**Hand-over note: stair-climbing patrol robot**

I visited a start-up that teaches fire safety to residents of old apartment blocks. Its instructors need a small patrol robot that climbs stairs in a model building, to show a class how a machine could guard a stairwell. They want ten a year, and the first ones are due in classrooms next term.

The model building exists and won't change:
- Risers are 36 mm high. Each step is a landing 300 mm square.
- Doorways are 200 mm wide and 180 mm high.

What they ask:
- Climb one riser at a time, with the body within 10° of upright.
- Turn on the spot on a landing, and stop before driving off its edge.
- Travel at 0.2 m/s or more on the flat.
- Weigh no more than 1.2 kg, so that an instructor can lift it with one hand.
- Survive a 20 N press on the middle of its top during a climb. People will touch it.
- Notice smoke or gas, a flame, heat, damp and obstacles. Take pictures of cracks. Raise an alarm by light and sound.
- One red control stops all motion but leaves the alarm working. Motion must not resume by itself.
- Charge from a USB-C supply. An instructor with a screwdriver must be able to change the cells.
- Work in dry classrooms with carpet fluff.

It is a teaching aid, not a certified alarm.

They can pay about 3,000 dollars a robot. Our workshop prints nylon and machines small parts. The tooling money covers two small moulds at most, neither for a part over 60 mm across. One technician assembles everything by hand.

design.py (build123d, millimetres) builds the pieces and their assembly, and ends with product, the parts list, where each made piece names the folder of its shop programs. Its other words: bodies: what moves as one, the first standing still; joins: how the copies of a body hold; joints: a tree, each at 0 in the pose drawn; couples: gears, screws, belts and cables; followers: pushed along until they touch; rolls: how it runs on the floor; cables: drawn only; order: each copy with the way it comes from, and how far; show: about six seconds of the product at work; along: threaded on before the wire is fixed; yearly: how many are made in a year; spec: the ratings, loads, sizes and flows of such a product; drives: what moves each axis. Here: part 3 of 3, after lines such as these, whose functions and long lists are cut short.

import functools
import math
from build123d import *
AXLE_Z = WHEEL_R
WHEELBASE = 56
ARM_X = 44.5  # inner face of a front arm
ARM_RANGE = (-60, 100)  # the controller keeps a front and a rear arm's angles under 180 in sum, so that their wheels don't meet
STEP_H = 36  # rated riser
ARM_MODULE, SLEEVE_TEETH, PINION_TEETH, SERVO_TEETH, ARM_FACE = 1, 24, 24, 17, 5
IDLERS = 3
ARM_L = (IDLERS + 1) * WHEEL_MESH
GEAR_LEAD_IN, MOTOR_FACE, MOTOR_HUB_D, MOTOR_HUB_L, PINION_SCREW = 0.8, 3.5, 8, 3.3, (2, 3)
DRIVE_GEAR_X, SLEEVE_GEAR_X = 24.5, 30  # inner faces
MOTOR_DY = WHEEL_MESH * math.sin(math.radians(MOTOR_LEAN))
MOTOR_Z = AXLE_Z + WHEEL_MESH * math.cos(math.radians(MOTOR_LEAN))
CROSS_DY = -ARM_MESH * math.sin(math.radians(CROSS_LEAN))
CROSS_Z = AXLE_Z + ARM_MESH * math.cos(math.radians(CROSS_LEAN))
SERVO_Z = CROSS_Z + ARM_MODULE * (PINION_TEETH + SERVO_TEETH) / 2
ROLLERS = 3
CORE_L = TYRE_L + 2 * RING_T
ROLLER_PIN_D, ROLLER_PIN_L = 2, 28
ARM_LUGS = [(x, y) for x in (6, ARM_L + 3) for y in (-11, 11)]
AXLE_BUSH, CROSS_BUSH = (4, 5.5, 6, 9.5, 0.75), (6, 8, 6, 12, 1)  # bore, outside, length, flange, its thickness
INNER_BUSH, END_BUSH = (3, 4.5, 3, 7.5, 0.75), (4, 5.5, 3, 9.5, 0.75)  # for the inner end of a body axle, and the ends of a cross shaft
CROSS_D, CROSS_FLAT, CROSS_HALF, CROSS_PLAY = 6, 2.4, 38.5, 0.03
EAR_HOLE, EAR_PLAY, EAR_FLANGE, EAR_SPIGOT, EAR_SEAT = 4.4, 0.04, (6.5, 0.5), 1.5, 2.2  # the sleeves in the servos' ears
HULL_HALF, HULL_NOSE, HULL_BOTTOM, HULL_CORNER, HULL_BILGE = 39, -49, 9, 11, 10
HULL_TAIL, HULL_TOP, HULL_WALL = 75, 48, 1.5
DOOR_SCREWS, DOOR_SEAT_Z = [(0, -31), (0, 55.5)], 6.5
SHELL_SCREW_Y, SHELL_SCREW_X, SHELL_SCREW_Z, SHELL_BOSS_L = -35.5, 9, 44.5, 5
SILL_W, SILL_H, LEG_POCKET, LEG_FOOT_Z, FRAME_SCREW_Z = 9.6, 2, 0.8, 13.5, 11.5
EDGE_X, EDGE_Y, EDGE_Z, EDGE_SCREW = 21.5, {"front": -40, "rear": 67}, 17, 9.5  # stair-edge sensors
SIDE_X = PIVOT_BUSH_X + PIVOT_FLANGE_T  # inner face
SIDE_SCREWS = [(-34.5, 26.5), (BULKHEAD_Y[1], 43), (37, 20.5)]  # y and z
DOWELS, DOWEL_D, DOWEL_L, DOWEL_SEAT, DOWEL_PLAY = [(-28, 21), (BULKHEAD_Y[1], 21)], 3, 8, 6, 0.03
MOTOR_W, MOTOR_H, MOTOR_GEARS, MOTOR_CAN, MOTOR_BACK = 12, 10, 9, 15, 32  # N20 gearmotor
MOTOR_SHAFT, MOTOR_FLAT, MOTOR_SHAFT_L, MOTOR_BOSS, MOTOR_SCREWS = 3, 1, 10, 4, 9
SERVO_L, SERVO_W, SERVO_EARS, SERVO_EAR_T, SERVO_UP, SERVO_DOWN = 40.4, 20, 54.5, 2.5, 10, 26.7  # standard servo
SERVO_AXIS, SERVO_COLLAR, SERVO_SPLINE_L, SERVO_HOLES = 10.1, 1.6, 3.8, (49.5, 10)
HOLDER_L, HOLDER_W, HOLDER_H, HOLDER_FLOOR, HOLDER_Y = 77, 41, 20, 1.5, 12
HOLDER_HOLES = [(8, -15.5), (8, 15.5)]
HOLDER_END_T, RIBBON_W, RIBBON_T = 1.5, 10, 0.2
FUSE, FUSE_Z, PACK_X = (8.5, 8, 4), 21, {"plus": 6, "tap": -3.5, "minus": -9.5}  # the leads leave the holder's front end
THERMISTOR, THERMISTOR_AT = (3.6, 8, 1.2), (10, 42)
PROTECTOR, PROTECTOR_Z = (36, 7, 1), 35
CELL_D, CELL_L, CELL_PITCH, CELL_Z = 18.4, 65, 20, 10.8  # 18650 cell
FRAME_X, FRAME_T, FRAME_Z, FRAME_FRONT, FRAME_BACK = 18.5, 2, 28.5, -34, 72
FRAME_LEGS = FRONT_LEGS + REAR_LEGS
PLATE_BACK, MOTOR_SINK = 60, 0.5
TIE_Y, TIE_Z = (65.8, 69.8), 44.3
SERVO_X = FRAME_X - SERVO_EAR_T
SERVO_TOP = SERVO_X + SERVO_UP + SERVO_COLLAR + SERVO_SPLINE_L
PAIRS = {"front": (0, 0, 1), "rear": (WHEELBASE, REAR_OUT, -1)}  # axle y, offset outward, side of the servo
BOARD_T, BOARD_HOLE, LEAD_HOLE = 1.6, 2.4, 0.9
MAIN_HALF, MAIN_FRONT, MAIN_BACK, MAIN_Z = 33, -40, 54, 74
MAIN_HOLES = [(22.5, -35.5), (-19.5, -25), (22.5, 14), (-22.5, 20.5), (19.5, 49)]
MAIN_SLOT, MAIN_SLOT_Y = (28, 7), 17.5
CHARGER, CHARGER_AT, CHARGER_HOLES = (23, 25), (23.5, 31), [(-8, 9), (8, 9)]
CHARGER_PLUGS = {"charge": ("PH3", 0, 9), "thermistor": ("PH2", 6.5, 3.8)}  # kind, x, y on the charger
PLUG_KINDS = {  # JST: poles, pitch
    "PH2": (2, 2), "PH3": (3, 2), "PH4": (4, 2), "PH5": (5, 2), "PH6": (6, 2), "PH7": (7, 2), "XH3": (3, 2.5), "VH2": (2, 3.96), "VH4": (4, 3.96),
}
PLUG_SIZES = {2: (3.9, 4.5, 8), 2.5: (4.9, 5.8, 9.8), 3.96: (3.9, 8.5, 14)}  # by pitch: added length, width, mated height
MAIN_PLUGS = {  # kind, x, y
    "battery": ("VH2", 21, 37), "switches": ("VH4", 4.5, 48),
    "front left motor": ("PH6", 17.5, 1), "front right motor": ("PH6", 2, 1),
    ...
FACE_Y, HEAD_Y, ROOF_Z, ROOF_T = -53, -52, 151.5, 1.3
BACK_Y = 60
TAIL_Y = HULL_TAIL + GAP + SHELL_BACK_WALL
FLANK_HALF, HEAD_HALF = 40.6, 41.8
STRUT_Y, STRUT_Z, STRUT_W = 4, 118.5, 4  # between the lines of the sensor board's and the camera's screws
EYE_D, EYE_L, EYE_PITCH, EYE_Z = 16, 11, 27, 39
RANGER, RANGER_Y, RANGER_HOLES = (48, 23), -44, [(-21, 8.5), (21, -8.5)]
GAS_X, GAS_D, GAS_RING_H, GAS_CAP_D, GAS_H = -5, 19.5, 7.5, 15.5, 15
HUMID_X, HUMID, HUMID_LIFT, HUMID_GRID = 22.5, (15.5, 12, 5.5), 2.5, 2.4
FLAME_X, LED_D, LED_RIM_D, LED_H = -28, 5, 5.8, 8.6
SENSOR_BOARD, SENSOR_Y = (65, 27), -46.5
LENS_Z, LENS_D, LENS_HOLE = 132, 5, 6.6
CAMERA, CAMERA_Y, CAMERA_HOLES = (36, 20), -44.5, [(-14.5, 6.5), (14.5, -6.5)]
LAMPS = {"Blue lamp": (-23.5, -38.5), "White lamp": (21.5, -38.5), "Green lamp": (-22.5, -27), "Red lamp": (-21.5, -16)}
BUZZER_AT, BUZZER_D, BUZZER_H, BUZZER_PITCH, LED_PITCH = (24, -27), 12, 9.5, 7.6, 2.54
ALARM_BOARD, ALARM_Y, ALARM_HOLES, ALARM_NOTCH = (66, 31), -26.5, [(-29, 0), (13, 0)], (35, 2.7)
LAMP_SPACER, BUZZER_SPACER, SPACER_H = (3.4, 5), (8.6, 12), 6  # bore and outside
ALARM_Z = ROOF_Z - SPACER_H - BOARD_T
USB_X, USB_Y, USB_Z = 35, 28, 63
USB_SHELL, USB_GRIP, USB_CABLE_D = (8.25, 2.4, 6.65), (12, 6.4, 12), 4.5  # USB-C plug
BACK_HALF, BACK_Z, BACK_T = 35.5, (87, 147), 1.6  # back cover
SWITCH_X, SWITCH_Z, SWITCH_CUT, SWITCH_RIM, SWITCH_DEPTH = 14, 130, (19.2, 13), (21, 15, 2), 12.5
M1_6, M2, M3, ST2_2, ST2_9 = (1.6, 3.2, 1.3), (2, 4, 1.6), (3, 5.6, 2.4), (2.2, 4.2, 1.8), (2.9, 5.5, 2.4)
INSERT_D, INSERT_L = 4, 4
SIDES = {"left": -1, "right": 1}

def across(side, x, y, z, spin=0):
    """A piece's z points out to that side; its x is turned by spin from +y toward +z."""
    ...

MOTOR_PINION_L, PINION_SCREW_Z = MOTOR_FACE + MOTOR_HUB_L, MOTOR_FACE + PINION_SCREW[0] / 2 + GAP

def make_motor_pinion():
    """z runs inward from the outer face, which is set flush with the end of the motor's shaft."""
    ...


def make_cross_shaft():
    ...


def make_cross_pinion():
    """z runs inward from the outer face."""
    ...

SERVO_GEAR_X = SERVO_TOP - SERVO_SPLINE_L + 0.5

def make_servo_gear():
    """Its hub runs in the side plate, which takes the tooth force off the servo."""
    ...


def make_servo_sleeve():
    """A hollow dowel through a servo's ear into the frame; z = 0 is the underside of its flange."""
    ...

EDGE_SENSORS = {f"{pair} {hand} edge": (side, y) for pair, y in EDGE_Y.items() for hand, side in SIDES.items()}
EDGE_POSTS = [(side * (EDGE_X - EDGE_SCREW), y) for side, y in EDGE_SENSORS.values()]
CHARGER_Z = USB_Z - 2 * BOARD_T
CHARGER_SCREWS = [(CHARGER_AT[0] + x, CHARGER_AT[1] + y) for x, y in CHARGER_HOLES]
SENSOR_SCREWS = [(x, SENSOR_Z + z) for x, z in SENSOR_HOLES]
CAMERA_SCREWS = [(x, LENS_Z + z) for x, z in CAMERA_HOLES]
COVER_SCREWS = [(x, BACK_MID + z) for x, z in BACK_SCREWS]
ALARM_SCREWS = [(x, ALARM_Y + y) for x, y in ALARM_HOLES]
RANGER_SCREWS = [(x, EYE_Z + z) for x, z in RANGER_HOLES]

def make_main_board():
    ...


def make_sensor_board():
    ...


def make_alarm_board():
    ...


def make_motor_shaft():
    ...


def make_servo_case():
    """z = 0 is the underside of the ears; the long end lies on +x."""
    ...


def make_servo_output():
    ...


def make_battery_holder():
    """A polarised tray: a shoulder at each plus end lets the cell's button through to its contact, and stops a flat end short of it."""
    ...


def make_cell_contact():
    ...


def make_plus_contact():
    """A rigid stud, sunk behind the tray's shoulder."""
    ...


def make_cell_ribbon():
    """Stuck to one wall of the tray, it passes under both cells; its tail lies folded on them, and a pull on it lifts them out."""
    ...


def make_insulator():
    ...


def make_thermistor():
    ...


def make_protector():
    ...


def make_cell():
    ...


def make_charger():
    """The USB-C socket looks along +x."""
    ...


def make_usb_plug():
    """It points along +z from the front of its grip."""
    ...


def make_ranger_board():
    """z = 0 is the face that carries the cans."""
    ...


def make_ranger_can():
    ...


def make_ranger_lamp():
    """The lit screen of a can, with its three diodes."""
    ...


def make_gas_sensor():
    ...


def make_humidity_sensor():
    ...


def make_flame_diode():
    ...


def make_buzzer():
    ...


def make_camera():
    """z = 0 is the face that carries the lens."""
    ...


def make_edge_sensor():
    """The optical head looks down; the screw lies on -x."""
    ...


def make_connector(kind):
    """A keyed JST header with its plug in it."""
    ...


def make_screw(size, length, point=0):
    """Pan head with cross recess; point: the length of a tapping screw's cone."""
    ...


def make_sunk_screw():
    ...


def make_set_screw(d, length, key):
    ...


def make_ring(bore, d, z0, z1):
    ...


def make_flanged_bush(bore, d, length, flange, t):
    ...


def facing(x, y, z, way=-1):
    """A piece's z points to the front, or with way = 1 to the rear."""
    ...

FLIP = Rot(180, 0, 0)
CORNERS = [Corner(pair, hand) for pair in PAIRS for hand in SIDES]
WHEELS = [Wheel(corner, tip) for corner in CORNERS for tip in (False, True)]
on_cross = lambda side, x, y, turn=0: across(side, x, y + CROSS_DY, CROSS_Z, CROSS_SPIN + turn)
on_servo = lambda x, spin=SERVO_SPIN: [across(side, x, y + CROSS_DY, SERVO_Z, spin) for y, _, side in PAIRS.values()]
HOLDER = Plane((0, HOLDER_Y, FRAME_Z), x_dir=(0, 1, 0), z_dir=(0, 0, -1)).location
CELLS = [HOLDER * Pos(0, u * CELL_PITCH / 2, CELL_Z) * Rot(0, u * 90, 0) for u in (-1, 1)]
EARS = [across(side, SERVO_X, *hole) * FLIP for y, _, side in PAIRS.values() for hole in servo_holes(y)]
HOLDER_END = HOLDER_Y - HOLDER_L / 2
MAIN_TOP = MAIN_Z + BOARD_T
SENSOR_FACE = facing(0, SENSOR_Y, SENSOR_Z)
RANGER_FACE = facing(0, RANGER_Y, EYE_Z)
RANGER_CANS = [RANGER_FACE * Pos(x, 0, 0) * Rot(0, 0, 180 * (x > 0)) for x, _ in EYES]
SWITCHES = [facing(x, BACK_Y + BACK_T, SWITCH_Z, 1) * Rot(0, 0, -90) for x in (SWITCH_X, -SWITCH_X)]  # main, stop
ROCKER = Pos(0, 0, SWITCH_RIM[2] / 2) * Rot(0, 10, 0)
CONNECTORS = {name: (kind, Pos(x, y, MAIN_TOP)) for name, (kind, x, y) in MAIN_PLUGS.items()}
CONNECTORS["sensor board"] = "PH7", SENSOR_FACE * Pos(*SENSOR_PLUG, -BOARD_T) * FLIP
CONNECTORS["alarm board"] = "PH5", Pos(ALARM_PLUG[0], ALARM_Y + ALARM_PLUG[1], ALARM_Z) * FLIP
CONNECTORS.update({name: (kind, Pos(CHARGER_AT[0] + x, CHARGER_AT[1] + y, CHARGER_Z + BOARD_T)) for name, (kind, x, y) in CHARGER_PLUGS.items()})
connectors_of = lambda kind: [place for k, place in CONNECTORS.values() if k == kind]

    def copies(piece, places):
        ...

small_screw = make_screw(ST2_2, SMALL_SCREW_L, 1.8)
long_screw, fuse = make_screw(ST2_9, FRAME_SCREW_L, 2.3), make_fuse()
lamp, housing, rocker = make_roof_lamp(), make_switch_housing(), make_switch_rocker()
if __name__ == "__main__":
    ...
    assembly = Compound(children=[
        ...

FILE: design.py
        *copies(make_motor_shaft(), [across(c.side, FRAME_X, c.motor_y, MOTOR_Z, c.motor_spin) for c in CORNERS]),  # Gearmotor shaft
        *copies(make_motor_pinion(), [c.pinion for c in CORNERS]),  # Motor pinion
        *copies(make_set_screw(*PINION_SCREW, 0.9), [c.pinion * Pos(MOTOR_FLAT + PINION_SCREW[1], 0, PINION_SCREW_Z) * Rot(0, 90, 0) for c in CORNERS]),  # Pinion screw
        *copies(make_screw(M1_6, 3), [c.motor * Pos(0, u * MOTOR_SCREWS / 2, FRAME_T - MOTOR_SINK) for c in CORNERS for u in (-1, 1)]),  # Motor screw
        *copies(make_flanged_bush(*CROSS_BUSH), [on_cross(c.side, FRAME_X + FRAME_T, c.y) for c in CORNERS]),  # Cross bush
        *copies(make_cross_shaft(), [on_cross(1, -CROSS_HALF, y) for y, _, _ in PAIRS.values()]),  # Cross shaft
        *copies(make_cross_pinion(), [on_cross(c.side, SLEEVE_GEAR_X + ARM_FACE, c.y) * FLIP for c in CORNERS]),  # Cross pinion
        *copies(make_flanged_bush(*END_BUSH), [on_cross(c.side, SIDE_X, c.y) * FLIP for c in CORNERS]),  # End bush
        *copies(make_servo_case(), on_servo(SERVO_X, 0)),  # Servo
        *copies(make_servo_output(), on_servo(SERVO_X)),  # Servo output
        *copies(make_servo_gear(), on_servo(SERVO_GEAR_X)),  # Servo gear
        *copies(make_ring(3.2, 7, 0, 0.5), on_servo(SERVO_TOP)),  # Servo washer
        *copies(make_screw(M3, 5), on_servo(SERVO_TOP + 0.5)),  # Servo gear screw
        *copies(make_servo_sleeve(), EARS),  # Servo sleeve
        *copies(long_screw, [place * Pos(0, 0, EAR_FLANGE[1]) for place in EARS]),  # Servo screw
        *copies(long_screw, [Pos(x, y, FRAME_SCREW_Z) * FLIP for x, y in FRAME_LEGS]),  # Frame screw
        HOLDER * make_battery_holder(),  # Battery holder-1
        *copies(make_cell_contact(), [place * Pos(0, 0, HOLDER_END_T - HOLDER_L / 2) for place in CELLS]),  # Cell contact
        *copies(make_plus_contact(), [place * FLIP * Pos(0, 0, HOLDER_END_T - HOLDER_L / 2) for place in CELLS]),  # Plus contact
        HOLDER * make_cell_ribbon(),  # Cell ribbon-1
        facing(PACK_X["plus"], HOLDER_END, FUSE_Z) * fuse,  # Pack fuse-1
        facing(PACK_X["tap"], HOLDER_END, FUSE_Z) * fuse,  # Tap fuse-1
        *copies(make_sunk_screw(), [HOLDER * Pos(x, y, HOLDER_FLOOR) for x, y in HOLDER_HOLES]),  # Holder screw
        *copies(make_insulator(), [HOLDER * Pos(x, y, HOLDER_FLOOR) for x, y in HOLDER_HOLES]),  # Insulator
        Pos(*THERMISTOR_AT, FRAME_Z) * make_thermistor(),  # Thermistor-1
        facing(0, FRAME_FRONT, PROTECTOR_Z) * make_protector(),  # Protector-1
        *copies(make_cell(), [place * Pos(0, 0, -CELL_L / 2) for place in CELLS]),  # Cell
        *copies(make_ring(M3[0], INSERT_D, -INSERT_L, 0), [Pos(x, y, HULL_BOTTOM) * FLIP for x, y in DOOR_SCREWS]),  # Door insert
        *copies(make_screw(M3, 6), [Pos(x, y, DOOR_SEAT_Z) * FLIP for x, y in DOOR_SCREWS]),  # Door screw
        Pos(*CHARGER_AT, CHARGER_Z) * make_charger(),  # Charger-1
        *copies(small_screw, [Pos(x, y, CHARGER_Z + BOARD_T) for x, y in CHARGER_SCREWS]),  # Charger screw
        across(1, USB_X, USB_Y, USB_Z) * FLIP * make_usb_plug(),  # USB plug-1
        Pos(0, 0, MAIN_Z) * make_main_board(),  # Main board-1
        *copies(small_screw, [Pos(x, y, MAIN_TOP) for x, y in MAIN_HOLES]),  # Main board screw
        *copies(make_connector("PH2"), connectors_of("PH2")),  # PH2 connector
        *copies(make_connector("PH3"), connectors_of("PH3")),  # PH3 connector
        *copies(make_connector("PH4"), connectors_of("PH4")),  # PH4 connector
        *copies(make_connector("PH5"), connectors_of("PH5")),  # PH5 connector
        *copies(make_connector("PH6"), connectors_of("PH6")),  # PH6 connector
        *copies(make_connector("PH7"), connectors_of("PH7")),  # PH7 connector
        *copies(make_connector("XH3"), connectors_of("XH3")),  # XH3 connector
        *copies(make_connector("VH2"), connectors_of("VH2")),  # VH2 connector
        *copies(make_connector("VH4"), connectors_of("VH4")),  # VH4 connector
        *copies(make_edge_sensor(), [Location((side * EDGE_X, y, EDGE_Z), 180 * (side < 0)) for side, y in EDGE_SENSORS.values()]),  # Edge sensor
        *copies(small_screw, [Pos(x, y, EDGE_Z + BOARD_T) for x, y in EDGE_POSTS]),  # Edge sensor screw
        RANGER_FACE * make_ranger_board(),  # Ranger-1
        *copies(make_ranger_can(), RANGER_CANS),  # Ranger can
        *copies(make_ranger_lamp(), RANGER_CANS),  # Ranger lamp
        *copies(small_screw, [facing(x, RANGER_Y + BOARD_T, z, 1) for x, z in RANGER_SCREWS]),  # Ranger screw
        SENSOR_FACE * Pos(0, 0, -BOARD_T) * make_sensor_board(),  # Sensor board-1
        SENSOR_FACE * Pos(GAS_X, 0) * make_gas_sensor(),  # Gas sensor-1
        SENSOR_FACE * Pos(HUMID_X, 0) * make_humidity_sensor(),  # Humidity sensor-1
        SENSOR_FACE * Pos(FLAME_X, 0) * make_flame_diode(),  # Flame diode-1
        *copies(small_screw, [facing(x, SENSOR_Y + BOARD_T, z, 1) for x, z in SENSOR_SCREWS]),  # Sensor board screw
        facing(0, CAMERA_Y, LENS_Z) * make_camera(),  # Camera-1
        *copies(small_screw, [facing(x, CAMERA_Y + BOARD_T, z, 1) for x, z in CAMERA_SCREWS]),  # Camera screw
        Pos(0, ALARM_Y, ALARM_Z) * make_alarm_board(),  # Alarm board-1
        *copies(small_screw, [Pos(x, y, ALARM_Z) * FLIP for x, y in ALARM_SCREWS]),  # Alarm board screw
        *copies(make_ring(*LAMP_SPACER, -SPACER_H, 0), [Pos(x, y, ROOF_Z) for x, y in LAMPS.values()]),  # Lamp spacer
        Pos(*BUZZER_AT, ROOF_Z) * make_ring(*BUZZER_SPACER, -SPACER_H, 0),  # Buzzer spacer-1
        Pos(*LAMPS["Blue lamp"], ROOF_Z) * lamp,  # Blue lamp-1
        Pos(*LAMPS["White lamp"], ROOF_Z) * lamp,  # White lamp-1

        Pos(*LAMPS["Green lamp"], ROOF_Z) * lamp,  # Green lamp-1
        Pos(*LAMPS["Red lamp"], ROOF_Z) * lamp,  # Red lamp-1
        Pos(*BUZZER_AT, ROOF_Z) * make_buzzer(),  # Buzzer-1
        SWITCHES[0] * housing,  # Main switch-1
        SWITCHES[0] * ROCKER * rocker,  # Main switch rocker-1
        SWITCHES[1] * housing,  # Stop switch-1
        SWITCHES[1] * ROCKER * rocker,  # Stop switch rocker-1
        *copies(small_screw, [facing(x, BACK_Y + BACK_T, z, 1) for x, z in COVER_SCREWS]),  # Back cover screw
        *copies(small_screw, [p for side in SIDES.values() for p in (across(side, FLANK_HALF, SHELL_SCREW_Y, SHELL_SCREW_Z), facing(side * SHELL_SCREW_X, TAIL_Y, SHELL_SCREW_Z, 1))]),  # Shell screw
    ])


# ================================================================ product
def made(name, material, finish, **more):
    return {name: {"folder": name.lower().replace(" ", "_"), "material": material, "finish": finish, **more}}


def bought(name, what, **more):
    return {name: {"bought": what, **more}}


def tapped(d, pitch, start, end):
    return {"male": False, "d": d, "pitch": pitch, "from": start, "to": end}


GEARMOTOR = "N20 gear motor, high power, 298:1, with Hall encoder, 6 V, 100 rpm, 0.33 N m and 1.5 A at stall"
SERVO = "coreless digital servo 40 x 20 (DS3235), steel gears, 270 deg, 6 V, 500 deg/s, 3.1 N m and 2.1 A at stall"
TIP_BEARING, PLAIN_BUSH = "ball bearing 674, 4 x 7 x 2", dict(material="filled pa6 with solid lubricant", finish="dark grey plastic")
RANGER_UNIT = "ultrasonic ranger module with blue LED light, I2C, 5 V 60 mA, 20 to 4000 mm"
HOLDER_UNIT = "polarised ABS holder for two 18650 cells in series, with AWG 20 leads and centre tap, 7.4 V 8 A"
SMALL_SCREWS = ("Charger", "Main board", "Edge sensor", "Ranger", "Sensor board", "Camera", "Alarm board", "Back cover", "Shell")
GLOSS, BLACK, ANODISED = "#0c0c10 paint", "black plastic", "dark grey anodised aluminium"
PIECES = {}
for entry in (
    made("Tower shell", "PA12", GLOSS), made("Roof", "PA12", GLOSS), made("Back cover", "PA12", GLOSS),
    made("Eye panel", "PA12", "#24242c plastic"),
    *(made(name, "PA12", BLACK) for name in ("Hull", "Battery door", "Drive frame", "Left side plate", "Right side plate")),
    *(made(name, "acetal (POM)", BLACK) for name in ("Arm case", "Arm cover")),
    made("Carrier half", "PC", "clear"),
    made("Roller tyre", "TPU", "black rubber"),
    *(made(name, "acetal (POM)", "white plastic") for name in ("Roller core", "Thrust collar", "Drive gear", "Axle gear", "Idler gear", "Front pivot bush", "Rear pivot bush")),
    made("Wheel spacer", "acetal (POM)", "#4a4a4c plastic"),
    made("Wheel hub", "aluminium 6061-T6", "aluminium"), made("Servo sleeve", "brass C360", "brass"),
    *(made(name, "aluminium 7075-T6", ANODISED) for name in ("Front pivot sleeve", "Rear pivot sleeve", "Cross shaft", "Cross pinion", "Servo gear", "Motor pinion")),
    made("Body axle", "stainless steel 303", "stainless steel"), made("Tip axle", "stainless steel 303", "stainless steel"),
    *(made(name, "FR4", "green plastic") for name in ("Main board", "Sensor board", "Alarm board")),
    bought("Glue bead", "hot-melt glue, EVA resin", material="resin", finish="#8a8c9a plastic", grams=1),  # EVA, laid with a glue gun, stands as poured resin
    bought("Gearmotor", GEARMOTOR, material="steel", finish="zinc steel", grams=10.5,
           threads=[tapped(M1_6[0], 0.35, [0, u * MOTOR_SCREWS / 2, 0], [0, u * MOTOR_SCREWS / 2, -1.5]) for u in (-1, 1)]),
    bought("Gearmotor shaft", GEARMOTOR, material="steel", finish="steel", grams=1.5),
    bought("Servo", SERVO, material="pa6, glass-filled", finish=BLACK, grams=58.8),
    bought("Servo output", SERVO, material="brass", finish="brass", grams=1.2,
           threads=[tapped(M3[0], 0.5, [0, 0, SERVO_TOP - SERVO_X], [0, 0, SERVO_TOP - SERVO_X - 5.2])]),
    *(bought(name, f"flanged plain bush {bore} x {d} x {length}, flange {flange}, plastic", **PLAIN_BUSH, grams=grams) for name, (bore, d, length, flange, _), grams in (
        ("Axle bush", AXLE_BUSH, 0.15), ("Inner bush", INNER_BUSH, 0.07), ("Cross bush", CROSS_BUSH, 0.3), ("End bush", END_BUSH, 0.1))),
    bought("Bearing outer ring", "BEARING 684"), bought("Bearing inner ring", "BEARING 684"),
    *(bought(f"Tip bearing {ring} ring", TIP_BEARING, material="bearing steel 100Cr6", finish="steel", grams=grams) for ring, grams in (("outer", 0.16), ("inner", 0.08))),
    bought("Idler pin", "ISO2338 3x8"), bought("Dowel", "ISO2338 3x8"), bought("Roller pin", "ISO2338 2x28"), bought("Axle clip", "DIN6799 3.2"),
    # Carrier screws and the wheels' set screws are bought with a nylon patch (DIN 267-28) and go in dry, to spare the polycarbonate
    # Carrier screws are tightened 0.04 N m past the patch's drag
    bought("Set screw", "ISO4026 M3x8 with nylon patch"), bought("Carrier screw", "ISO7045 M2x10 with nylon patch"),
    bought("Pinion screw", "ISO4026 M2x3"), bought("Motor screw", "ISO7045 M1.6x3"),
    bought("Servo gear screw", "ISO7045 M3x5"), bought("Servo washer", "ISO7089 M3"),
    bought("Door screw", "ISO7045 M3x6", finish="blackened steel"), bought("Door insert", "INSERT M3x4"), bought("Holder screw", "WOOD 3x10"),
    bought("Side plate screw", "WOOD 3x10", finish="blackened steel"),
    *(bought(f"{name} screw", "TAPPING 2.2x6.5", finish="blackened steel") for name in SMALL_SCREWS),
    *(bought(f"{name} screw", f"TAPPING {size}", finish="blackened steel")
      for name, size in (("Arm", "2.2x9.5"), ("Servo", "2.9x13"), ("Frame", "2.9x13"))),
    bought("Battery holder", HOLDER_UNIT, material="ABS", finish=BLACK, grams=15),
    bought("Cell contact", HOLDER_UNIT, material="spring steel, nickel plated", finish="nickel", grams=0.35, flexible=True),
    bought("Plus contact", HOLDER_UNIT, material="brass, nickel plated", finish="nickel", grams=0.35),
    bought("Cell ribbon", "polyester pull ribbon 10 x 0.2, self-adhesive at one end", material="fabric", finish="red plastic", grams=0.2),
    *(bought(f"{name} fuse", f"subminiature fuse 8.5 x 8 x 4, {amps} A, with leads", material="PA66", finish=BLACK, grams=0.5) for name, amps in (("Pack", 10), ("Tap", 2))),
    bought("Cell", "CELL 18650", finish="blue plastic", grams=45),
    bought("Insulator", "self-adhesive fish paper disc 7 x 0.25", material="card", finish="#4a6a58 plastic", grams=0.01),
    bought("Thermistor", "self-adhesive NTC thermistor 10 k, with leads", material="epoxy", finish=BLACK, grams=0.1),
    bought("Protector", "protection board 36 x 7 for 2 lithium cells, 8 A: overcharge, deep discharge, short circuit", material="FR4", finish="green plastic", grams=1),
    bought("Charger", "USB-C charger module for 2 lithium cells, 8.4 V 1 A, with balancer and thermistor input", material="FR4", finish="blue plastic", grams=4),
    bought("USB plug", "USB-C plug moulded on a 4.5 mm cable, 5 V 3 A", material="pvc, with a copper cable", finish="white plastic", grams=3),
    *(bought(f"{kind} connector", f"JST {kind[:2]} connector, {poles} poles, keyed header and plug", material="PA66", finish="white plastic", grams=round(0.02 * poles * pitch**2, 1))
      for kind, (poles, pitch) in PLUG_KINDS.items()),
    bought("Edge sensor", "time-of-flight distance sensor module, to 500 mm, pulse-width output, 3.3 V 30 mA", material="FR4", finish=BLACK, grams=1.5),
    bought("Ranger", RANGER_UNIT, material="FR4", finish=BLACK, grams=4),
    bought("Ranger can", RANGER_UNIT, material="aluminium", finish="aluminium", grams=1.2),
    bought("Ranger lamp", RANGER_UNIT, material="PC", finish="#10b4ff plastic", grams=0.8),
    bought("Gas sensor", "gas and smoke sensor MQ-2, 5 V 0.8 W, 200 to 10000 ppm", material="stainless steel 304", finish="stainless steel", grams=4),
    bought("Humidity sensor", "temperature and humidity sensor DHT11, 3.3 V 1 mA", material="ABS", finish="#3f9cc8 plastic", grams=1),
    bought("Flame diode", "infrared flame photodiode 5 mm, 940 nm", material="epoxy", finish=BLACK, grams=0.3),
    bought("Camera", "Wi-Fi camera module OV2640, 5 V 0.3 A", material="FR4", finish="#303034 plastic", grams=6),
    bought("Blue lamp", "blue LED 5 mm, 20 mA, long leads", material="epoxy", finish="#2f7fe0 plastic", grams=0.3),
    bought("White lamp", "white LED 5 mm, 20 mA, long leads", material="epoxy", finish="clear", grams=0.3),
    bought("Green lamp", "green LED 5 mm, 20 mA, long leads", material="epoxy", finish="#3fae7a plastic", grams=0.3),
    bought("Red lamp", "red LED 5 mm, 20 mA, long leads", material="epoxy", finish="#e04a30 plastic", grams=0.3),
    bought("Buzzer", "magnetic buzzer 12 x 9.5, 5 V 30 mA, long pins", material="PBT", finish=BLACK, grams=1.6),
    bought("Lamp spacer", "nylon spacer 5 x 3.4 x 6", material="PA66", finish=BLACK, grams=0.1),
    bought("Buzzer spacer", "nylon spacer 12 x 8.6 x 6", material="PA66", finish=BLACK, grams=0.4),
    *(bought(f"{name}{part}", f"rectangular rocker switch 21 x 15, cut-out 19.2 x 13, 1-pole, 10 A, {colour}", material="pa66", finish=finish, grams=grams)
      for name, colour in (("Main switch", "black"), ("Stop switch", "red")) for part, finish, grams in (("", BLACK, 3), (" rocker", f"{colour} plastic", 1))),
):
    PIECES.update(entry)

X, Y, Z = [1, 0, 0], [0, 1, 0], [0, 0, 1]
xyz = lambda place: [round(v, 3) for v in place.position]
axis_of = lambda place: [round(v, 5) for v in place.z_axis.direction]
key_way = lambda place: [round(v, 5) for v in place.x_axis.direction]
back = lambda way: [-v for v in way]
nth = lambda name, k, count=1: [f"{name}-{k * count + i + 1}" for i in range(count)]
put = lambda names, way=None, travel=12, **more: {"put": names, **({"from": way, "travel": travel} if way else {}), **more}
group = lambda name, *steps: {"group": name, "steps": list(steps)}
BODIES, JOINTS, COUPLES, JOINS, DRIVES, FOLLOWERS = {"frame": ["Hull-1"]}, [], [], [], [], []
WHEEL_GROUPS, CORNER_GROUPS, MOTOR_STEPS, PAIR_STEPS, AXLE_STEPS, SIDE_STEPS, ARM_STEPS, WHEEL_STEPS = ([] for _ in range(8))


def hinge(name, on, members, at, axis=X, **more):
    BODIES[name] = members
    JOINTS.append({"name": name, "type": "hinge", "on": on, "moves": name, "at": at, "axis": axis, **more})


def gears(follows, drive, ratio, follower, driver):
    COUPLES.append({"follows": follows, "drive": drive, "ratio": ratio, "between": [follower, driver]})


def wheel_members(k):
    """All that turns with the axle of wheel k, and the steps that build the wheel and put it on."""
    w = WHEELS[k]
    out = axis_of(w.place)
    hub, grub, collar, ring = (nth(name, k) for name in ("Wheel hub", "Set screw", "Thrust collar", "Bearing inner ring"))
    spacer = nth("Wheel spacer", sum(v.spaced for v in WHEELS[:k])) if w.spaced else []
    steps = [put(hub)]
    for row, way in ((2 * k, back(out)), (2 * k + 1, out)):
        under, upper = nth("Carrier half", row, 2)
        JOINS.append([under, upper, "glue"])  # solvent cement on the lobes, which closes the pins' seats
        for n in range(row * ROLLERS, (row + 1) * ROLLERS):
            core, tyre, pin = (nth(name, n) for name in ("Roller core", "Roller tyre", "Roller pin"))
            JOINS.append([*tyre, *core, "overmould"])
            along = axis_of(w.rollers[n % (2 * ROLLERS)])
            WHEEL_GROUPS.append(group(f"roller {n + 1}", put(core), put(tyre, along, CORE_L), put(pin, along, ROLLER_PIN_L)))
        steps += [put([under], way), put([f"@roller {row * ROLLERS + n + 1}" for n in range(ROLLERS)], way, 20), put([upper], way), put(nth("Carrier screw", row, ROLLERS), way)]
    WHEEL_GROUPS.append(group(w.name, *steps))
    WHEEL_STEPS.extend([*(put(ring_, out, 30) for ring_ in (collar, spacer) if ring_), put([f"@{w.name}"], out, 35), put(grub, key_way(w.place), 26)])
    return hub + grub + collar + ring + spacer + nth("Carrier half", k, 4) + nth("Carrier screw", k, 2 * ROLLERS) + nth("Roller pin", k, 2 * ROLLERS)


for k, c in enumerate(CORNERS):
    out, pivot, arm = [c.side, 0, 0], [c.side * c.x, c.y, AXLE_Z], f"{c.name} arm"
    body_wheel, tip_wheel = WHEELS[2 * k].name, WHEELS[2 * k + 1].name
    sleeve, bush = (nth(f"{c.pair.title()} pivot {name}", k % 2) for name in ("sleeve", "bush"))
    case, cover, liner, axle, tip_axle, clip, drive_gear, motor, output, pinion, grub, tip_race, tip_ring = (nth(name, k) for name in (
        "Arm case", "Arm cover", "Axle bush", "Body axle", "Tip axle", "Axle clip", "Drive gear", "Gearmotor", "Gearmotor shaft", "Motor pinion", "Pinion screw",
        "Tip bearing outer ring", "Tip bearing inner ring"))
    sun_gear, tip_gear = nth("Axle gear", k, 2)
    plate, frame_bushes = [f"{c.name.split()[1].title()} side plate-1"], nth("Cross bush", k) + nth("Inner bush", k)
    pins, idlers, screws, races = nth("Idler pin", k, IDLERS), nth("Idler gear", k, IDLERS), nth("Arm screw", k, len(ARM_LUGS)), nth("Bearing outer ring", k, 2)
    hinge(arm, "frame", case + cover + sleeve + liner + pins + screws + races + tip_race, pivot, back(X) if c.pair == "front" else X, range=list(ARM_RANGE))
    hinge(body_wheel, "frame", axle + clip + drive_gear + [sun_gear] + wheel_members(2 * k), pivot)
    train = []
    for n, idler in enumerate(idlers):
        train.append((f"{c.name} idler {n + 1}", idler))
        hinge(train[-1][0], arm, [idler], xyz(c.idler(n)))
    hinge(tip_wheel, arm, tip_axle + tip_ring + [tip_gear] + wheel_members(2 * k + 1), xyz(c.on_tip(ARM_X)))
    train.append((tip_wheel, tip_gear))
    FOLLOWERS.append({"joint": train[0][0], "between": [idlers[0], sun_gear], "pushed": True})
    for (drive, driver), (follows, follower) in zip(train, train[1:]):
        gears(follows, drive, -1, follower, driver)
    hinge(f"{c.name} motor", "frame", output + pinion + grub, xyz(c.motor))
    gears(f"{c.name} motor", body_wheel, -1, *pinion, *drive_gear)
    # Rated: a quarter of the motor's stall torque, less the mesh's loss. Peak: at the bridge's limit of 0.6 A.
    DRIVES.append({"joint": body_wheel, "by": motor + output, "rated": 0.075, "peak": 0.11, "speed": 600, "brake": False})
    # Flanges, lips and the gears beside them keep bushes and bearings in; their fits carry no thrust.
    JOINS += [[*a, *b, "press"] for a, b in ((bush, plate), (nth("End bush", k), plate), (liner, sleeve), (tip_race, case))]
    JOINS += [[name, "Drive frame-1", "press"] for name in frame_bushes] + [[race, *cover, "press"] for race in races]
    JOINS.append([*case, *sleeve, "press"])  # a push fit: the hexagon takes the torque, the axle's clip and the wheel keep the arm on
    bearings = [put([race, ring], back(out)) for race, ring in zip(races, nth("Bearing inner ring", k, 2))]
    CORNER_GROUPS += [
        group(f"{c.name} cover", put(cover), *bearings),
        group(f"{c.name} case", put(case), put(tip_race + tip_ring, out)),
        group(f"{c.name} sleeve", put(sleeve), put(liner, back(out))),
        group(f"{c.name} axle", put(axle), put(clip, Z), put(drive_gear, back(out)), put([f"@{c.name} sleeve"], out, 55))]
    MOTOR_STEPS += [put(frame_bushes, out), put(motor + output, back(out), 52), put(nth("Motor screw", k, 2), out), put(pinion, out), put(grub, key_way(c.pinion), 25)]
    AXLE_STEPS.append(put([f"@{c.name} axle"], out, 30))  # the gears are meshed in the open, one corner at a time, by their timing marks
    ARM_STEPS += [put([f"@{c.name} case"], out, 45), put(pins, out), put([sun_gear], out, 40), *(put([gear], out) for gear in idlers),
                  put(tip_axle, out), put([tip_gear], out, 40), put([f"@{c.name} cover"], out, 40), put(screws, out)]

for k, (hand, side) in enumerate(SIDES.items()):
    out, dowels = [side, 0, 0], nth("Dowel", k, len(DOWELS))
    bushes = [*nth("Front pivot bush", k), *nth("Rear pivot bush", k), *nth("End bush", k), *nth("End bush", k + 2)]
    JOINS += [[dowel, "Drive frame-1", "press"] for dowel in dowels]
    CORNER_GROUPS.append(group(f"{hand} plate", put([f"{hand.title()} side plate-1"]), put(bushes, back(out))))
    SIDE_STEPS += [put(dowels, out), put([f"@{hand} plate"], out, 50), put(nth("Side plate screw", k, len(SIDE_SCREWS)), out)]

for k, w in enumerate(WHEELS):
    for n, place in enumerate(w.rollers, k * 2 * ROLLERS):
        hinge(f"roller {n + 1}", w.name, nth("Roller core", n) + nth("Roller tyre", n), xyz(place), axis_of(place))

for k, (pair, (y, _, side)) in enumerate(PAIRS.items()):
    out, lift = [side, 0, 0], -1 if pair == "front" else 1
    pinions, sleeves = nth("Cross pinion", k, 2), nth(f"{pair.title()} pivot sleeve", 0, 2)
    servo, output, gear, washer, screw = (nth(name, k) for name in ("Servo", "Servo output", "Servo gear", "Servo washer", "Servo gear screw"))
    cross, step_up = f"{pair} cross shaft", SLEEVE_TEETH / PINION_TEETH
    hinge(cross, "frame", nth("Cross shaft", k) + pinions, [0, y + CROSS_DY, CROSS_Z])
    hinge(f"{pair} servo", "frame", output + gear + washer + screw, [side * SERVO_TOP, y + CROSS_DY, SERVO_Z])
    gears(cross, f"{pair} right arm", -lift * step_up, pinions[1], sleeves[1])
    gears(f"{pair} left arm", cross, -lift / step_up, sleeves[0], pinions[0])
    gears(f"{pair} servo", cross, -PINION_TEETH / SERVO_TEETH, *gear, pinions[side > 0])
    # One servo swings both arms of a pair through the cross shaft; it is listed on the right arm, with the torque for both
    # Rated: a third of the servo's stall torque, times 24/17, less the loss in two meshes.
    DRIVES.append({"joint": f"{pair} right arm", "by": servo + output, "rated": 1.3, "peak": 3.9, "speed": 350, "brake": False})
    PAIR_STEPS += [put(nth("Cross shaft", k), X, 60), *(put([p], [s, 0, 0], 18) for p, s in zip(pinions, SIDES.values())),
                   put(servo + output, Z, 30), put(nth("Servo sleeve", k, 4), back(out), 6), put(nth("Servo screw", k, 4), back(out), 14),
                   put(gear, out), put(washer, out), put(screw, out)]

for name, place in zip(("Main switch", "Stop switch"), SWITCHES):
    hinge(name.lower(), "frame", [f"{name} rocker-1"], xyz(place * ROCKER), [round(v) for v in place.y_axis.direction], range=[-20, 0], holds_by=[f"{name} rocker-1", f"{name}-1"])
    JOINS.append([f"{name}-1", "Back cover-1", "snap"])

CONNECTOR_COPY = {name: f"{kind} connector-{[n for n, (k, _) in CONNECTORS.items() if k == kind].index(name) + 1}" for name, (kind, _) in CONNECTORS.items()}
FRONT_SENSORS, ROOF_PARTS = ["Gas sensor-1", "Humidity sensor-1", "Flame diode-1"], [f"{name}-1" for name in (*LAMPS, "Buzzer")]
FUSES = ["Pack fuse-1", "Tap fuse-1"]
RANGER_PARTS = ["Ranger-1", *nth("Ranger can", 0, 2), *nth("Ranger lamp", 0, 2)]
JOINS += [[CONNECTOR_COPY[name], "Main board-1", "solder"] for name in MAIN_PLUGS]
JOINS += [[CONNECTOR_COPY[name], "Charger-1", "solder"] for name in CHARGER_PLUGS]
JOINS += [[name, "Sensor board-1", "solder"] for name in (*FRONT_SENSORS, CONNECTOR_COPY["sensor board"])]
JOINS += [[name, "Alarm board-1", "solder"] for name in (*ROOF_PARTS, CONNECTOR_COPY["alarm board"])]
JOINS += [[name, "Hull-1", "press"] for name in nth("Door insert", 0, 2)]  # knurled and melted in
JOINS += [[name, "Battery holder-1", "glue"] for name in (*nth("Insulator", 0, 2), "Thermistor-1", "Cell ribbon-1", *FUSES)]
JOINS.append(["Protector-1", "Drive frame-1", "glue"])  # on double-sided tape
JOINS += [["Roof-1", "Tower shell-1", "glue"], ["Eye panel-1", "Hull-1", "glue"], ["Glue bead-1", "Hull-1", "glue"], ["Glue bead-1", "Eye panel-1", "glue"]]
JOINS.append(["USB plug-1", "Charger-1", "press"])  # the socket's springs hold it, and it is pulled out for a patrol

ORDER = [
    *WHEEL_GROUPS, *CORNER_GROUPS,
    group("holder", put(["Battery holder-1", *nth("Cell contact", 0, 2), *nth("Plus contact", 0, 2)]), put(["Thermistor-1"], Z), put(FUSES, back(Y))),
    group("charger", put(["Charger-1"]), put([CONNECTOR_COPY[name] for name in CHARGER_PLUGS], Z)),
    group("drive", put(["Drive frame-1"]), *MOTOR_STEPS, *PAIR_STEPS, *AXLE_STEPS, *SIDE_STEPS,
          put(["@holder"], back(Z), 25), put(nth("Holder screw", 0, 2), back(Z), 25), put(nth("Insulator", 0, 2), back(Z), 25), put(["Cell ribbon-1"], back(Z), 25),
          put(["Protector-1"], back(Y)), put(["@charger"], Z), put(nth("Charger screw", 0, 2), Z)),
    group("eyes", put(["Eye panel-1"]), put(RANGER_PARTS, Y, 15), put(nth("Ranger screw", 0, 2), Y)),
    group("controller", put(["Main board-1"]), put([CONNECTOR_COPY[name] for name in MAIN_PLUGS], Z)),
    group("sensors", put(["Sensor board-1"]), put(FRONT_SENSORS, back(Y)), put([CONNECTOR_COPY["sensor board"]], Y)),
    group("alarm", put(["Alarm board-1"]), put([CONNECTOR_COPY["alarm board"]], back(Z)), put([*nth("Lamp spacer", 0, len(LAMPS)), "Buzzer spacer-1"], Z), put(ROOF_PARTS, Z)),
    group("roof", put(["Roof-1"]), put(["@alarm"], back(Z), 16), put(nth("Alarm board screw", 0, 2), back(Z))),
    group("back", put(["Back cover-1"]), *(put([f"{name}-1", f"{name} rocker-1"], Y, 25) for name in ("Main switch", "Stop switch"))),
    group("tower", put(["Tower shell-1"]), put(["@sensors"], path=[[0, 30, 0], [0, 0, 70]]), put(nth("Sensor board screw", 0, 4), Y),
          put(["Camera-1"], Y, 120), put(nth("Camera screw", 0, 2), Y), put(["@roof"], Z, 20)),
    put(["Hull-1"]), put(nth("Door insert", 0, 2), back(Z)),
    put(nth("Edge sensor", 0, 2), Z, 40), put(nth("Edge sensor", 1, 2), path=[[0, 0, 12], [0, -10, 0], [0, 0, 30]]), put(nth("Edge sensor screw", 0, len(EDGE_SENSORS)), Z),
    put(["@drive"], Z, 45), put(nth("Frame screw", 0, 4), back(Z)), *ARM_STEPS,
    put(["@eyes"], back(Y), 15), put(["Glue bead-1"], in_place="poured"),
    put(["@controller"], Z), put(nth("Main board screw", 0, len(MAIN_HOLES)), Z),
    put(["@tower"], Z, 75), put(["Shell screw-1"], back(X)), put(["Shell screw-3"], X), put(["Shell screw-2", "Shell screw-4"], Y),
    put(["@back"], Y, 25), put(nth("Back cover screw", 0, 4), Y),
    *WHEEL_STEPS,
    put(nth("Cell", 0, 2), back(Z), 25), put(["Battery door-1"], back(Z)), put(nth("Door screw", 0, 2), back(Z)), put(["USB plug-1"], X),
]

# Rails
#   pack, 7.4 V, 6.4 A with every drive at its limit: two cells, a 10 A fuse at the plus contact and a 2 A one at the centre tap, then on AWG 20
#     to the 8 A protector and from it straight to the main board, with its 7 A fuse in a holder and the main switch
#   charge, 8.4 V, 1 A: from USB-C at 5 V, by a three-core lead of its own between charger and protector; watched by the thermistor on the holder
#   drives, 7.4 V, behind the stop switch: feeds both DRV8847 bridges, whose duty is limited to suit 6 V motors, and the 6 V converter
#   6 V, 5 A: TPS54560, with an INA226 on a shunt; feeds both servos
#   5 V, 3 A: LMR51430, which holds its output down to a pack of 5.5 V; feeds ranger, camera, gas heater, lamps, buzzer and the 3.3 V regulator
#   3.3 V, 0.8 A: AMS1117; feeds the ESP32-S3, tilt sensor, encoders and edge sensors; the sensor and alarm boards make their own
# Loads and inputs, each on the socket of its name
#   four gearmotors: one DRV8847 channel each, which limits at 0.6 A, reports faults and brakes while it has power; six cores with the encoder's two channels
#   two servos, 2.1 A at stall: one pulse output each, three cores; the INA226 shuts the drives off when a stall has lasted a second
#   ranger: I2C, four cores; camera: serial port, four cores; four edge sensors: one input each, three cores
#   sensor board: gas and flame on analogue inputs, humidity on one wire, seven cores, so that its plug fits no motor's socket; alarm board: I2C, five cores
#   switches, main and stop: two cores each in one plug of four poles, so that they can't change places with each other or with the battery;
#     the stop switch cuts motors and servos and leaves the alarm alive. It also clears a latch, which the controller reads:
#     the drives stay off when the switch is closed again, until the operator restarts them
def lead(d, finish, *way):
    return {"d": d, "finish": finish, "through": [["frame", [round(v, 2) for v in at], list(heading)] for at, heading in way]}


def loom(d, finish, *way):
    """Two bundles side by side: the supply with its signals, and the return."""
    return [lead(d, colour, *(((x + shift, y, z), heading) for (x, y, z), heading in way)) for colour, shift in ((finish, -d / 2), (BLACK, d / 2))]


def plug(name):
    """Where a lead enters its plug."""
    kind, place = CONNECTORS[name]
    return xyz(place * Pos(0, 0, PLUG_SIZES[PLUG_KINDS[kind][1]][2])), back(axis_of(place))


def over(x, y, name, top):
    """Up past the main board at x, y, over in a bow and down into a plug."""
    (px, py, pz), down = plug(name)
    rise = math.hypot(px - x, py - y) / 2
    return ((x, y, MAIN_Z - 1), Z), ((x, y, top - min(rise, top - pz)), Z), (((x + px) / 2, (y + py) / 2, top), (px - x, py - y, 0)), ((px, py, pz), down)


def slack(x, y, z, plug_x, plug_y, low):
    """A service loop: down at x, y, z, and back at the height low toward a plug."""
    return ((x, y, z), back(Z)), (((x + plug_x) / 2, (y + plug_y) / 2, low), (plug_x - x, plug_y - y, 0))


def switch_lead(side, dz, shift):
    """From a tab of the main switch (side = 1) or the stop switch to one of the two poles on that side of their plug."""
    (x, y, z), down = plug("switches")
    tab_x, pole_x = side * SWITCH_X, x + side * PLUG_KINDS["VH4"][1] + shift
    return lead(1.6, RED, ((tab_x, SWITCH_TAB_Y, SWITCH_Z - dz), back(Y)), *slack(tab_x + shift, SWITCH_TAB_Y - 28 + dz, SWITCH_Z - dz - 12, pole_x, y, 102 + dz / 3), ((pole_x, y, z), down))


def service_loop(x, name):
    """Over the tower's strut, round behind it and back to a plug: the lead reaches with the tower lifted clear."""
    top, low, (px, py, _) = STRUT_Z + STRUT_W, 101, plug(name)[0]
    return ((x, STRUT_Y, top), Y), ((x, LOOP_Y - 12, top), Y), ((x, LOOP_Y, (top + low) / 2), back(Z)), ((x, LOOP_Y - 12, low), back(Y)), ((px, py + 16, low), back(Y)), plug(name)


ENCODER_X, ENCODER_TOP = MOTOR_GEARS + MOTOR_CAN + 2.5 - FRAME_X, MOTOR_Z + MOTOR_H / 2
SERVO_LEAD_X, SERVO_LEAD_Y = SERVO_DOWN - 4 - SERVO_X, CROSS_DY - SERVO_AXIS
SWITCH_TAB_Y = BACK_Y + BACK_T - SWITCH_DEPTH - 7.5
FRONT_GAP, TAIL_GAP, LOOP_Y = MAIN_FRONT - 2.5, (TIE_Y[1] + HULL_TAIL - HULL_WALL) / 2, 50
UNDER_BOARD = (SERVO_Z + SERVO_W / 2 + MAIN_Z) / 2 - 0.7
RED, GREY = "red plastic", "grey plastic"
PROTECTOR_Y, PROTECTOR_LOW, PROTECTOR_HIGH = FRAME_FRONT - PROTECTOR[2], PROTECTOR_Z - PROTECTOR[1] / 2, PROTECTOR_Z + PROTECTOR[1] / 2
FUSE_Y, FUSE_TOP, FUSE_PIN, PACK_Z = HOLDER_END - FUSE[2] / 2, FUSE_Z + FUSE[1] / 2, 2.5, FRAME_Z - HOLDER_FLOOR
FUSED = [(RED, PACK_X["plus"]), ("white plastic", PACK_X["tap"])]
EDGE_TOP, EDGE_LEAD_X = EDGE_Z + BOARD_T + 4, EDGE_X - 1.5
to_protector = lambda x: (((x, FRAME_FRONT + 2, PACK_Z - 0.5), back(Y)), ((x, PROTECTOR_Y - 0.6, FRAME_Z + 0.5), Z), ((x, PROTECTOR_Y, PROTECTOR_LOW), Z))
CABLES = [
    lead(USB_CABLE_D, "white plastic", ((USB_X + USB_GRIP[2] + 9.5, USB_Y, USB_Z), X), ((137, USB_Y, USB_Z - 1), X), ((150, USB_Y, 45), (-0.3, 0, -1)),
         ((143, USB_Y, 17), back(Z)), ((159, USB_Y, USB_CABLE_D / 2), X)),
    *(lead(1.5, finish, ((x - FUSE_PIN, HOLDER_END, PACK_Z), back(Y)), ((x - FUSE_PIN, FUSE_Y, FUSE_TOP), back(Z))) for finish, x in FUSED),
    *(lead(1.5, finish, ((x + FUSE_PIN, FUSE_Y, FUSE_TOP), (0, -1, 1)), *to_protector(x + FUSE_PIN)) for finish, x in FUSED),
    lead(1.5, BLACK, ((PACK_X["minus"], HOLDER_END, PACK_Z), back(Y)), *to_protector(PACK_X["minus"])),
    *loom(1.8, RED, ((15, PROTECTOR_Y, PROTECTOR_HIGH), Z), ((15, FRONT_GAP + 2.5, 48), (0, -0.3, 1)), ((17, FRONT_GAP, 80), Z), ((29, -28, 95), (0.2, 1, 0)), ((29, 22, 98), Y), plug("battery")),
    *loom(1.3, RED, ((6, PROTECTOR_Y, PROTECTOR_HIGH), Z), ((6, PROTECTOR_Y, 62), Z), ((6, -26, UNDER_BOARD), Y), ((15.5, 8, UNDER_BOARD), Y), ((17, 22, UNDER_BOARD), Y),
          ((22, 36, UNDER_BOARD + 0.7), (0.4, 1, 0)), (plug("charge")[0], (0, 1, -1))),
    *loom(0.8, GREY, ((THERMISTOR_AT[0], THERMISTOR_AT[1] - THERMISTOR[1] / 2, FRAME_Z + THERMISTOR[2] / 2), back(Y)), ((11, 24, 40), Z), ((10.5, 21.5, CHARGER_Z), Z),
          ((17, 22, 65.5), (1, 0.5, 0.3)), ((28, 31, UNDER_BOARD + 0.7), (0.6, 1, 0)), (plug("thermistor")[0], (0, 1, -1))),
    *(switch_lead(side, dz, shift) for side in (1, -1) for dz, shift in ((0, -2), (7, 2))),
    *loom(1.6, GREY, ((ENCODER_X, MOTOR_DY + MOTOR_W / 2, MOTOR_Z + 2), (0, 1, 1)), ((5.5, MAIN_SLOT_Y - 2.2, 50), Z), *over(3, MAIN_SLOT_Y, "front left motor", 95)),
    *loom(1.6, GREY, ((-ENCODER_X, -MOTOR_DY, ENCODER_TOP), (-1, 0, 0.5)), ((-14.5, -4, 51), (0, 0.6, 1)), ((-13.5, 9, 61), (0.2, 1, 0.8)), *over(-11, MAIN_SLOT_Y, "front right motor", 94)),
    *loom(1.6, GREY, ((ENCODER_X, WHEELBASE + MOTOR_DY, ENCODER_TOP), (1, 0, 0.5)), ((14.5, 60, 51), (0, -0.6, 1)), ((13.5, 44, 66.5), back(Y)), ((13, 26, 66.5), back(Y)),
         *over(11, MAIN_SLOT_Y - 0.5, "rear left motor", 93)[1:]),
    *loom(1.6, GREY, ((-ENCODER_X, WHEELBASE - MOTOR_DY - MOTOR_W / 2, MOTOR_Z + 3), back(Y)), ((-7, 28, 43), back(Y)), ((-5, MAIN_SLOT_Y + 3, 52), Z), *over(-5, MAIN_SLOT_Y, "rear right motor", 93)),
    *loom(1.4, RED, ((-SERVO_LEAD_X, SERVO_LEAD_Y, SERVO_Z), back(Y)), ((-14, FRONT_GAP, 69), Z), ((-17, FRONT_GAP, 82), Z), ((-19, -30, 97), Y), ((-19, -1, 97), Y), plug("front servo")),
    *loom(1.4, RED, ((SERVO_LEAD_X, WHEELBASE + SERVO_LEAD_Y, SERVO_Z), back(Y)), ((7, MAIN_SLOT_Y, 66), Z), *over(7, MAIN_SLOT_Y, "rear servo", 96)),
    *loom(1.3, GREY, ((0, RANGER_Y + 4, EYE_Z + 9.5), Z), *over(0.5, FRONT_GAP, "ranger", 91)),
    *(core for (hand, side), x in zip(SIDES.items(), (-10, 11))
      for core in loom(1.2, GREY, ((side * EDGE_LEAD_X, EDGE_Y["front"] + 0.8, EDGE_TOP), Z), ((side * 11, EDGE_Y["front"] + 1.2, 44), Z), *over(x, FRONT_GAP, f"front {hand} edge", 91))),
    *(core for (hand, side), top in zip(SIDES.items(), (95, 92))
      for core in loom(1.2, GREY, ((side * EDGE_LEAD_X, EDGE_Y["rear"] + 1, EDGE_TOP), (-side, 0.6, 1)), ((side * 11, TAIL_GAP, 30), (-side, 0, 1)), ((side * 3, TAIL_GAP, 44), Z),
                       ((9 + side * 2, 68, 68), (0.3, -0.5, 1)), ((14.5 + side * 1.3, MAIN_BACK + 2.5, 80), (0, -0.6, 1)), ((15, 42, top), back(Y)),
                       ((15, plug(f"rear {hand} edge")[0][1] + 8, top), back(Y)), plug(f"rear {hand} edge"))),
    *loom(1.6, GREY, (plug("sensor board")[0], Y), *service_loop(-6, "sensors")),
    *loom(1.6, GREY, (plug("alarm board")[0], back(Z)), *service_loop(4, "alarm")),
    *loom(1.3, GREY, ((6, CAMERA_Y + BOARD_T + 3, LENS_Z - 4), Y), *service_loop(24, "camera")),
]
REACH = round(math.degrees(math.asin(STEP_H / ARM_L)))  # the angle at which an arm's wheel stands one riser above or below the body's

product = {
    "name": "Stair-climbing patrol robot",
    "yearly": 10,
    "pieces": PIECES,
    "bodies": BODIES,
    "joins": JOINS,
    "joints": JOINTS,
    "couples": COUPLES,
    "followers": FOLLOWERS,
    "drives": DRIVES,
    "cables": CABLES,
    "rolls": {"along": back(Y), "wheels": [[w.name, *nth("Roller tyre", k, 2 * ROLLERS)] for k, w in enumerate(WHEELS) if not w.tip]},
    "order": ORDER,
    "show": [
        {"light": True, "seconds": 0.3},
        {"move": {"roll": 150}, "seconds": 1.2},  # on the flat the arms stay level
        {"move": {"roll": 150, "front right arm": 90, "rear right arm": 80}, "seconds": 0.8},  # they fold at a standstill, for a turn on a landing
        {"move": {"roll": 150, "front right arm": 0, "rear right arm": 0}, "seconds": 0.8},
        {"move": {"roll": 270, "front right arm": 0, "rear right arm": 0}, "seconds": 1.1},
        {"move": {"roll": 270, "front right arm": REACH}, "seconds": 0.8},  # the front arms rise at a standstill, while their level wheels are still 1.4 short of a riser
        {"move": {"roll": 300, "front right arm": REACH}, "seconds": 1},  # and the robot rolls on until the ranger touches it
    ],
    "spec": {
        "grams": 950,
        "volts": 7.4,
        "size": [180, None, 160],
        "loads": [{"joint": f"{c.name} arm", "newton_metres": 0.6} for c in CORNERS],
    },
}
